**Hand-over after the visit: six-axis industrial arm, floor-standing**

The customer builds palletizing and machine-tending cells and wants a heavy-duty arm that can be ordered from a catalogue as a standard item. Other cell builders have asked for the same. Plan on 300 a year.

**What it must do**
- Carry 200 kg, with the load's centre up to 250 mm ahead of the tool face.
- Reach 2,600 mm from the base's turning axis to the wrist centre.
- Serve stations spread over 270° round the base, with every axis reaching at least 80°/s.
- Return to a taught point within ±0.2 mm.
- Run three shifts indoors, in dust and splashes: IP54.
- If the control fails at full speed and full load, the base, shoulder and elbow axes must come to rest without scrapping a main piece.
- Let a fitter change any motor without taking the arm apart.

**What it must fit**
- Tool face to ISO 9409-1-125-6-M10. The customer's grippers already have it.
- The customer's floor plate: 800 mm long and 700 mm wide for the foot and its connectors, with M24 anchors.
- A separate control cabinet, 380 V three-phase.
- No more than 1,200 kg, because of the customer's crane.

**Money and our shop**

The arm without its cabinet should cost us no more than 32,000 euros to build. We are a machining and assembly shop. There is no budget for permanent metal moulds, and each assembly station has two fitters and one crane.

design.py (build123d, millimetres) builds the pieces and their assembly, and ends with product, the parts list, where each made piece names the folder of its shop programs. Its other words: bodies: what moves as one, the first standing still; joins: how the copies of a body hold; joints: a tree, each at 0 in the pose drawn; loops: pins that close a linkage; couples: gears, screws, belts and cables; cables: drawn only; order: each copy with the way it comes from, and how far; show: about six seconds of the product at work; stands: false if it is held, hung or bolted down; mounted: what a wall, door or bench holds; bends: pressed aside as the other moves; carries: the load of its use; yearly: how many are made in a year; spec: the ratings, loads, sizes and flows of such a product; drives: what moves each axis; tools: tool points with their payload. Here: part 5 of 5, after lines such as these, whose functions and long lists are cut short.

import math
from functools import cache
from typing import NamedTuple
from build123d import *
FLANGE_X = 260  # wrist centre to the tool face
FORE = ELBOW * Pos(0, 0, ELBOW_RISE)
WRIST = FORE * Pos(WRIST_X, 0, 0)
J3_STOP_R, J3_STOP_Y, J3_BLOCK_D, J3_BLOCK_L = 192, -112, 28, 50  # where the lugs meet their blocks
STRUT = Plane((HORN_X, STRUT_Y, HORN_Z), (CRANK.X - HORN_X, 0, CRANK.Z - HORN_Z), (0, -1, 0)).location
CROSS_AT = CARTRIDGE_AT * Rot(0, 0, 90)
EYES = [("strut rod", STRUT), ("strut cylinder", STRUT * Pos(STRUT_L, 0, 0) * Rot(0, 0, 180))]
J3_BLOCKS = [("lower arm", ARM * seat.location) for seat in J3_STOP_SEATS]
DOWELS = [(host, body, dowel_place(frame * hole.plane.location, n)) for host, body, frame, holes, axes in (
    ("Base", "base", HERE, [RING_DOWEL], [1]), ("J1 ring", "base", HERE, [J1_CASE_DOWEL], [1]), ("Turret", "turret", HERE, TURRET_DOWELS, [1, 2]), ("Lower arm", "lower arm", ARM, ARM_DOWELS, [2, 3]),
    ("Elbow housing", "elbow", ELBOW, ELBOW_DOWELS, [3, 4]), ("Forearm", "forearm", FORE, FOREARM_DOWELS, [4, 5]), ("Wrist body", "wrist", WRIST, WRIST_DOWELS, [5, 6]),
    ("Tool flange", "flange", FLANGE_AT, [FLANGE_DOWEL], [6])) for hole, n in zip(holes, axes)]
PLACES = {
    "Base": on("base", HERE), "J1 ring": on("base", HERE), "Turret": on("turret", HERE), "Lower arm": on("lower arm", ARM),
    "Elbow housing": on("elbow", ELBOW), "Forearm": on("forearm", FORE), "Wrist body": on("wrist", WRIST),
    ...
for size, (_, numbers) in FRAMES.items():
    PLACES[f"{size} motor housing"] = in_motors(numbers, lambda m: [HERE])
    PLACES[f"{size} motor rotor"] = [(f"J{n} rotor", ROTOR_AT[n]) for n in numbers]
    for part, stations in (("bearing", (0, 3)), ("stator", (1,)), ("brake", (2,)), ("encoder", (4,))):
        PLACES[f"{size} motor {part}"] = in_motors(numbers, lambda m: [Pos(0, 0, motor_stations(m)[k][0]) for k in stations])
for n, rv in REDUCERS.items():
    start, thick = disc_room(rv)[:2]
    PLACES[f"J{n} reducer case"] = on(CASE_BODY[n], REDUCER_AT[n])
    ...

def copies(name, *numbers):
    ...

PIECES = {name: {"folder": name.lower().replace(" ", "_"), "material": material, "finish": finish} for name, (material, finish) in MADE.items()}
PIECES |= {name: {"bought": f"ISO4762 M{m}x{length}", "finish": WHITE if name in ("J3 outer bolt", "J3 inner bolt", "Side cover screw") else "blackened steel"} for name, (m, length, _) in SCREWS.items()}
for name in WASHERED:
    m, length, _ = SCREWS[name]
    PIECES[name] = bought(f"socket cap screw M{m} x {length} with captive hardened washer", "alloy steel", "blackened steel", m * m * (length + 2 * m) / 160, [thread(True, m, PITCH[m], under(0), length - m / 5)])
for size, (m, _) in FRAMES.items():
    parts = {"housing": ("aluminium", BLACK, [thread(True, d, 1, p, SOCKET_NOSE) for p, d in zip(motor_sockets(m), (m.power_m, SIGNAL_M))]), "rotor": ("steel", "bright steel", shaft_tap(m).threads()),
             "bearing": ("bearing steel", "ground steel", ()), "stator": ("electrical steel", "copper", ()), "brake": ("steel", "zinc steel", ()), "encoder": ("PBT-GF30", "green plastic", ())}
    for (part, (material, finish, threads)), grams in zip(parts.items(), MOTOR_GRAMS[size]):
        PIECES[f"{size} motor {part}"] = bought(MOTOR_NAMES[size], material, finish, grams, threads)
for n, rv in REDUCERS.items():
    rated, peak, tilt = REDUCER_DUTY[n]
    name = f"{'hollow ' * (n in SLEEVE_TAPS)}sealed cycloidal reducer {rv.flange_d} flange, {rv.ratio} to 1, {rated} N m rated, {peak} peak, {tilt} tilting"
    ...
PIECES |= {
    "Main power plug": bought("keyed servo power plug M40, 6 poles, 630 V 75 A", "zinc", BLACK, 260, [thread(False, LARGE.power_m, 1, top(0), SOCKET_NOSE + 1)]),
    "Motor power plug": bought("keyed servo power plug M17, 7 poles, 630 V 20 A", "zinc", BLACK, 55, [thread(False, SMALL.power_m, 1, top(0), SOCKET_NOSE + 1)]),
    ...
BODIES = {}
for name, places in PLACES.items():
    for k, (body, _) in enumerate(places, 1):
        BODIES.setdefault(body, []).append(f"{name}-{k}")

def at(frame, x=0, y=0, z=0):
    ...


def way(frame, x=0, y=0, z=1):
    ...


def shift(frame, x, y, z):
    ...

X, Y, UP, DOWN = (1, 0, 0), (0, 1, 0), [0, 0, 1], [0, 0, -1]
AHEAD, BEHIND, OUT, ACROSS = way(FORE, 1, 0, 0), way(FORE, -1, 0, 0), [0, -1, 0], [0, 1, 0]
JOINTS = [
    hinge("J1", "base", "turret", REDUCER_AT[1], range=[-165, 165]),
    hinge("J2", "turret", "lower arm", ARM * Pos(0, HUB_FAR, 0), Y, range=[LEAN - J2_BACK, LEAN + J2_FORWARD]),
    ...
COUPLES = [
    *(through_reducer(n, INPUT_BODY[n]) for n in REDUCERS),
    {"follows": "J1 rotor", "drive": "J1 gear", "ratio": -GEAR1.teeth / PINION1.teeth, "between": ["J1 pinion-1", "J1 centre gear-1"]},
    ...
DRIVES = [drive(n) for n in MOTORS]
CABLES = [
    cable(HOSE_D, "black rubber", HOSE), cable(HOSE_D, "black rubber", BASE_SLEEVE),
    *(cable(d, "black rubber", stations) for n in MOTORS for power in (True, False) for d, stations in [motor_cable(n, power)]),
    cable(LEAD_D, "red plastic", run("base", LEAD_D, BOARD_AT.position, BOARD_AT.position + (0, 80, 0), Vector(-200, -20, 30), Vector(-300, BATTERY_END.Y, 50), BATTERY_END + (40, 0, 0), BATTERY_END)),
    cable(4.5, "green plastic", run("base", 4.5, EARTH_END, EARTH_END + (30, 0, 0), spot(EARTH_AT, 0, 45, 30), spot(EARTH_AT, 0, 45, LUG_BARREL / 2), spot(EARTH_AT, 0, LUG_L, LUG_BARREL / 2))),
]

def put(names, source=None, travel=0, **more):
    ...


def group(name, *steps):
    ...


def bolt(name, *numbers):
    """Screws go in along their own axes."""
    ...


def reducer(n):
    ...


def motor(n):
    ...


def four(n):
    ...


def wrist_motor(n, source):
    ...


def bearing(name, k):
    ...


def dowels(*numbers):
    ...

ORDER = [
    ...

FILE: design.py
    group("lower arm", put("Lower arm-1"), *dowels(5, 6), put("@J2 reducer", ACROSS, 200), bolt("J2 case bolt"), bolt("Grease plug", 4, 5), put("Strut pin-2", OUT, 60),
          *(step for k in (1, 2) for step in (bolt("J3 stop block", k), put(copies("Stop block screw", 4 + k), way(J3_BLOCKS[k - 1][1]), J3_BLOCK_L + 15)))),
    put("@lower arm", OUT, 400), bolt("J2 carrier bolt"), group("J2 motor", *motor(2)), put("@J2 motor", ACROSS, 300), bolt("Large motor bolt", *four(2)),
    group("J3 reducer", *reducer(3)), group("J3 motor", *motor(3)),
    group("J4 reducer", *reducer(4), put("J4 centre gear-1", BEHIND, 30), bolt("J4 gear screw")),
    group("J4 motor", *motor(4), put("J4 pinion-1", AHEAD, 60), bolt("J4 pinion set screw")),
    group("J4 tube", put("J4 cable tube-1"), put("J4 tube liner-1", BEHIND, 180)),
    group("elbow", put("Elbow housing-1"), *dowels(7, 8), put("Grease plug-6", ACROSS, 160), put("@J3 reducer", OUT, 180), bolt("J3 case bolt"), put("@J3 motor", ACROSS, 260), bolt("Large motor bolt", *four(3)),
          put("J4 shaft seal-1", AHEAD, 100), put("@J4 reducer", AHEAD, 90), bolt("J4 case bolt"), put("@J4 tube", AHEAD, 190), bolt("J4 tube screw"),
          put("@J4 motor", BEHIND, 480), bolt("J4 motor bolt"), bolt("Grease plug", 7)),
    put("@elbow", ACROSS, 200), bolt("J3 outer bolt"), bolt("J3 inner bolt"),
    group("forearm", put("Forearm-1"), *dowels(9, 10), bolt("Grease plug", 8)), put("@forearm", AHEAD, 100), put(copies("Forearm bolt"), AHEAD, 940), put(copies("Hole plug", *range(1, 13)), AHEAD, 340),
    put("J4 gland-1", path=[shift(FORE, 200, 0, 0), shift(FORE, 0, -180, 0)]),  # through the side window, once the wrist's four leads are drawn through the tube
    group("wrist", put("Wrist body-1"), *dowels(11, 12), bolt("Grease plug", 9), bolt("Grease plug", 10)), put("@wrist", AHEAD, 220),
    group("J5 reducer", *reducer(5)), put("@J5 reducer", ACROSS, 120), bolt("J5 case bolt"), bolt("J5 carrier bolt"),
    group("input cover", put("J5 input cover-1"), put("J5 shaft seal-1", OUT, 20), put("Input cover O-ring-1", OUT, 20), bolt("Grease plug", 13, 14)), put("@input cover", ACROSS, 60), bolt("Input cover screw"),
    group("cross shaft", put("Cross shaft-1"), put(bearing("Cross", 1), ACROSS, 60), put(bearing("Cross", 2), OUT, 70)),
    group("cartridge", put("Cartridge-1"), put("@cross shaft", OUT, 110), put("Bore circlip-1", OUT, 60), put("Cross shaft seal-1", ACROSS, 50),
          put(copies("Cross shaft key"), way(CROSS_AT, *X), 15), put("Mitre gear-1", ACROSS, 40), bolt("Hub set screw", 5)),
    put("@cartridge", OUT, 120), bolt("Cartridge screw"),
    group("support", put("Support housing-1"), put(bearing("Support", 1), OUT, 40)), put("@support", OUT, 80), put("Support circlip-1", OUT, 60), bolt("Support housing screw"),
    group("J6 reducer", *reducer(6), put("Mitre gear-2", BEHIND, 40), bolt("Hub set screw", 6), bolt("Grease plug", 12)), put("@J6 reducer", AHEAD, 180), bolt("J6 case bolt"),
    group("flange", put("Tool flange-1"), put("Flange collar-1", BEHIND, 40), *dowels(13)), put("@flange", AHEAD, 40), bolt("Flange bolt"),
    *wrist_motor(5, ACROSS), *wrist_motor(6, OUT),
    *(put(copies("Hose clamp", k) + copies("Clamp liner", k), OUT, 420) for k in range(1, 5)), put(copies("Hose clamp screw", 1, 2, 3, 4), OUT, 420),
    put("Strut pin-1", OUT, 60),
    group("strut", put(["Gas spring rod-1", "Gas spring cylinder-1"]), put("Bellows-1", way(STRUT, -1, 0, 0), 240), put("Bellows band-1", in_place="opened"),
          put("Strut eye-1", way(STRUT, -1, 0, 0), 40), put("Strut eye-2", way(STRUT, *X), 40),
          put(bearing("Strut", 1), OUT, 60), put(bearing("Strut", 2), OUT, 60)),
    put("@strut", OUT, 120), put(copies("Pin washer"), OUT, 50), bolt("Strut pin bolt"), put(copies("Strut cap"), OUT, 40),  # the spring goes on empty, and is then charged by its valve
    put("Grommet-1", OUT, 60), put(copies("Board spacer"), OUT, 60), put("Battery board-1", OUT, 60), bolt("Board screw"),
    put("Battery gasket-1", OUT, 50), put(copies("Gasket washer", *range(11, 17)), OUT, 50), put("Battery cover-1", OUT, 50), bolt("Battery cover screw"),
    group("connectors", put("Connector plate-1"), put(["Power connector-1", "Signal connector-1"], [-1, 0, 0], 40), bolt("Connector screw"), put("Earth terminal-1", list(X), 20), bolt("Earth screw")), put("@connectors", [-1, 0, 0], 50), bolt("Connector plate screw"),
]

product = {
    "name": "Heavy-duty six-axis industrial arm, 200 kg, 2600 mm",
    "yearly": 300,
    "pieces": PIECES,
    "bodies": BODIES,
    "joins": [["Strut pin-1", "Turret-1", "press"], ["Strut pin-2", "Lower arm-1", "press"], ["Strut cap-1", "Strut eye-1", "press"], ["Strut cap-2", "Strut eye-2", "press"], ["Flange collar-1", "Tool flange-1", "press"],
              ["J1 shaft seal-1", "J1 grease pan-1", "press"], ["J5 shaft seal-1", "J5 input cover-1", "press"],
              ["J4 shaft seal-1", "Elbow housing-1", "press"], ["Cross shaft seal-1", "Cartridge-1", "press"], ["Support bearing outer-1", "Support housing-1", "press"],
              *([f"Dowel-{k}", f"{host}-1", "press"] for k, (host, _, _) in enumerate(DOWELS, 1)), *([c, f"{body.capitalize()}-1", "press"] for c, (body, _) in zip(copies("Hole plug"), PLACES["Hole plug"])),
              *([f"J{n} tube liner-1", f"J{n} cable tube-1", "press"] for n in (1, 4)), ["J1 gland-1", "Turret-1", "press"], ["J4 gland-1", "J4 cable tube-1", "press"],
              *([c, "Cross shaft-1", "press"] for c in copies("Cross bearing inner")), ["Grommet-1", "Base-1", "press"],
              ["Bellows band-1", "Bellows-1", "clamp"]],
    "joints": JOINTS,
    "loops": [{"between": ["strut cylinder", "lower arm"], "at": at(EYES[1][1]), "axis": [0, 1, 0]}],
    "couples": COUPLES,
    "bends": [["Bellows-1", "Gas spring cylinder-1"]],
    "drives": DRIVES,
    "tools": [{"on": "Tool flange-1", "at": at(WRIST, FLANGE_X), "payload_kg": 200}],
    "carries": [{"on": ["Tool flange-1"], "newtons": 1962}],
    "cables": CABLES,
    "order": ORDER,
    "show": [
        {"move": {"J1": -55, "J2": 55, "J3": 10, "J5": 35}, "seconds": 1.6},
        {"move": {"J2": 15, "J3": -20, "J5": 100, "J6": 90}, "seconds": 1.1},
        {"move": {"J1": 115, "J4": 90, "J5": 45, "J6": -180}, "seconds": 3.3},
        {"move": {"J2": 50, "J3": 5, "J4": 0, "J5": 45}, "seconds": 1.1},
        {"move": {"J1": 0, "J2": 0, "J3": 0, "J5": 0, "J6": 0}, "seconds": 2.2},
    ],
    "stands": False,
    "mounted": ["Base-1"],  # by six M24 anchors, which belong to the floor
    "spec": {"grams": 1050000, "volts": 380, "ip": 54, "mates": [["Tool flange-1", "PCD 125"]]},
}
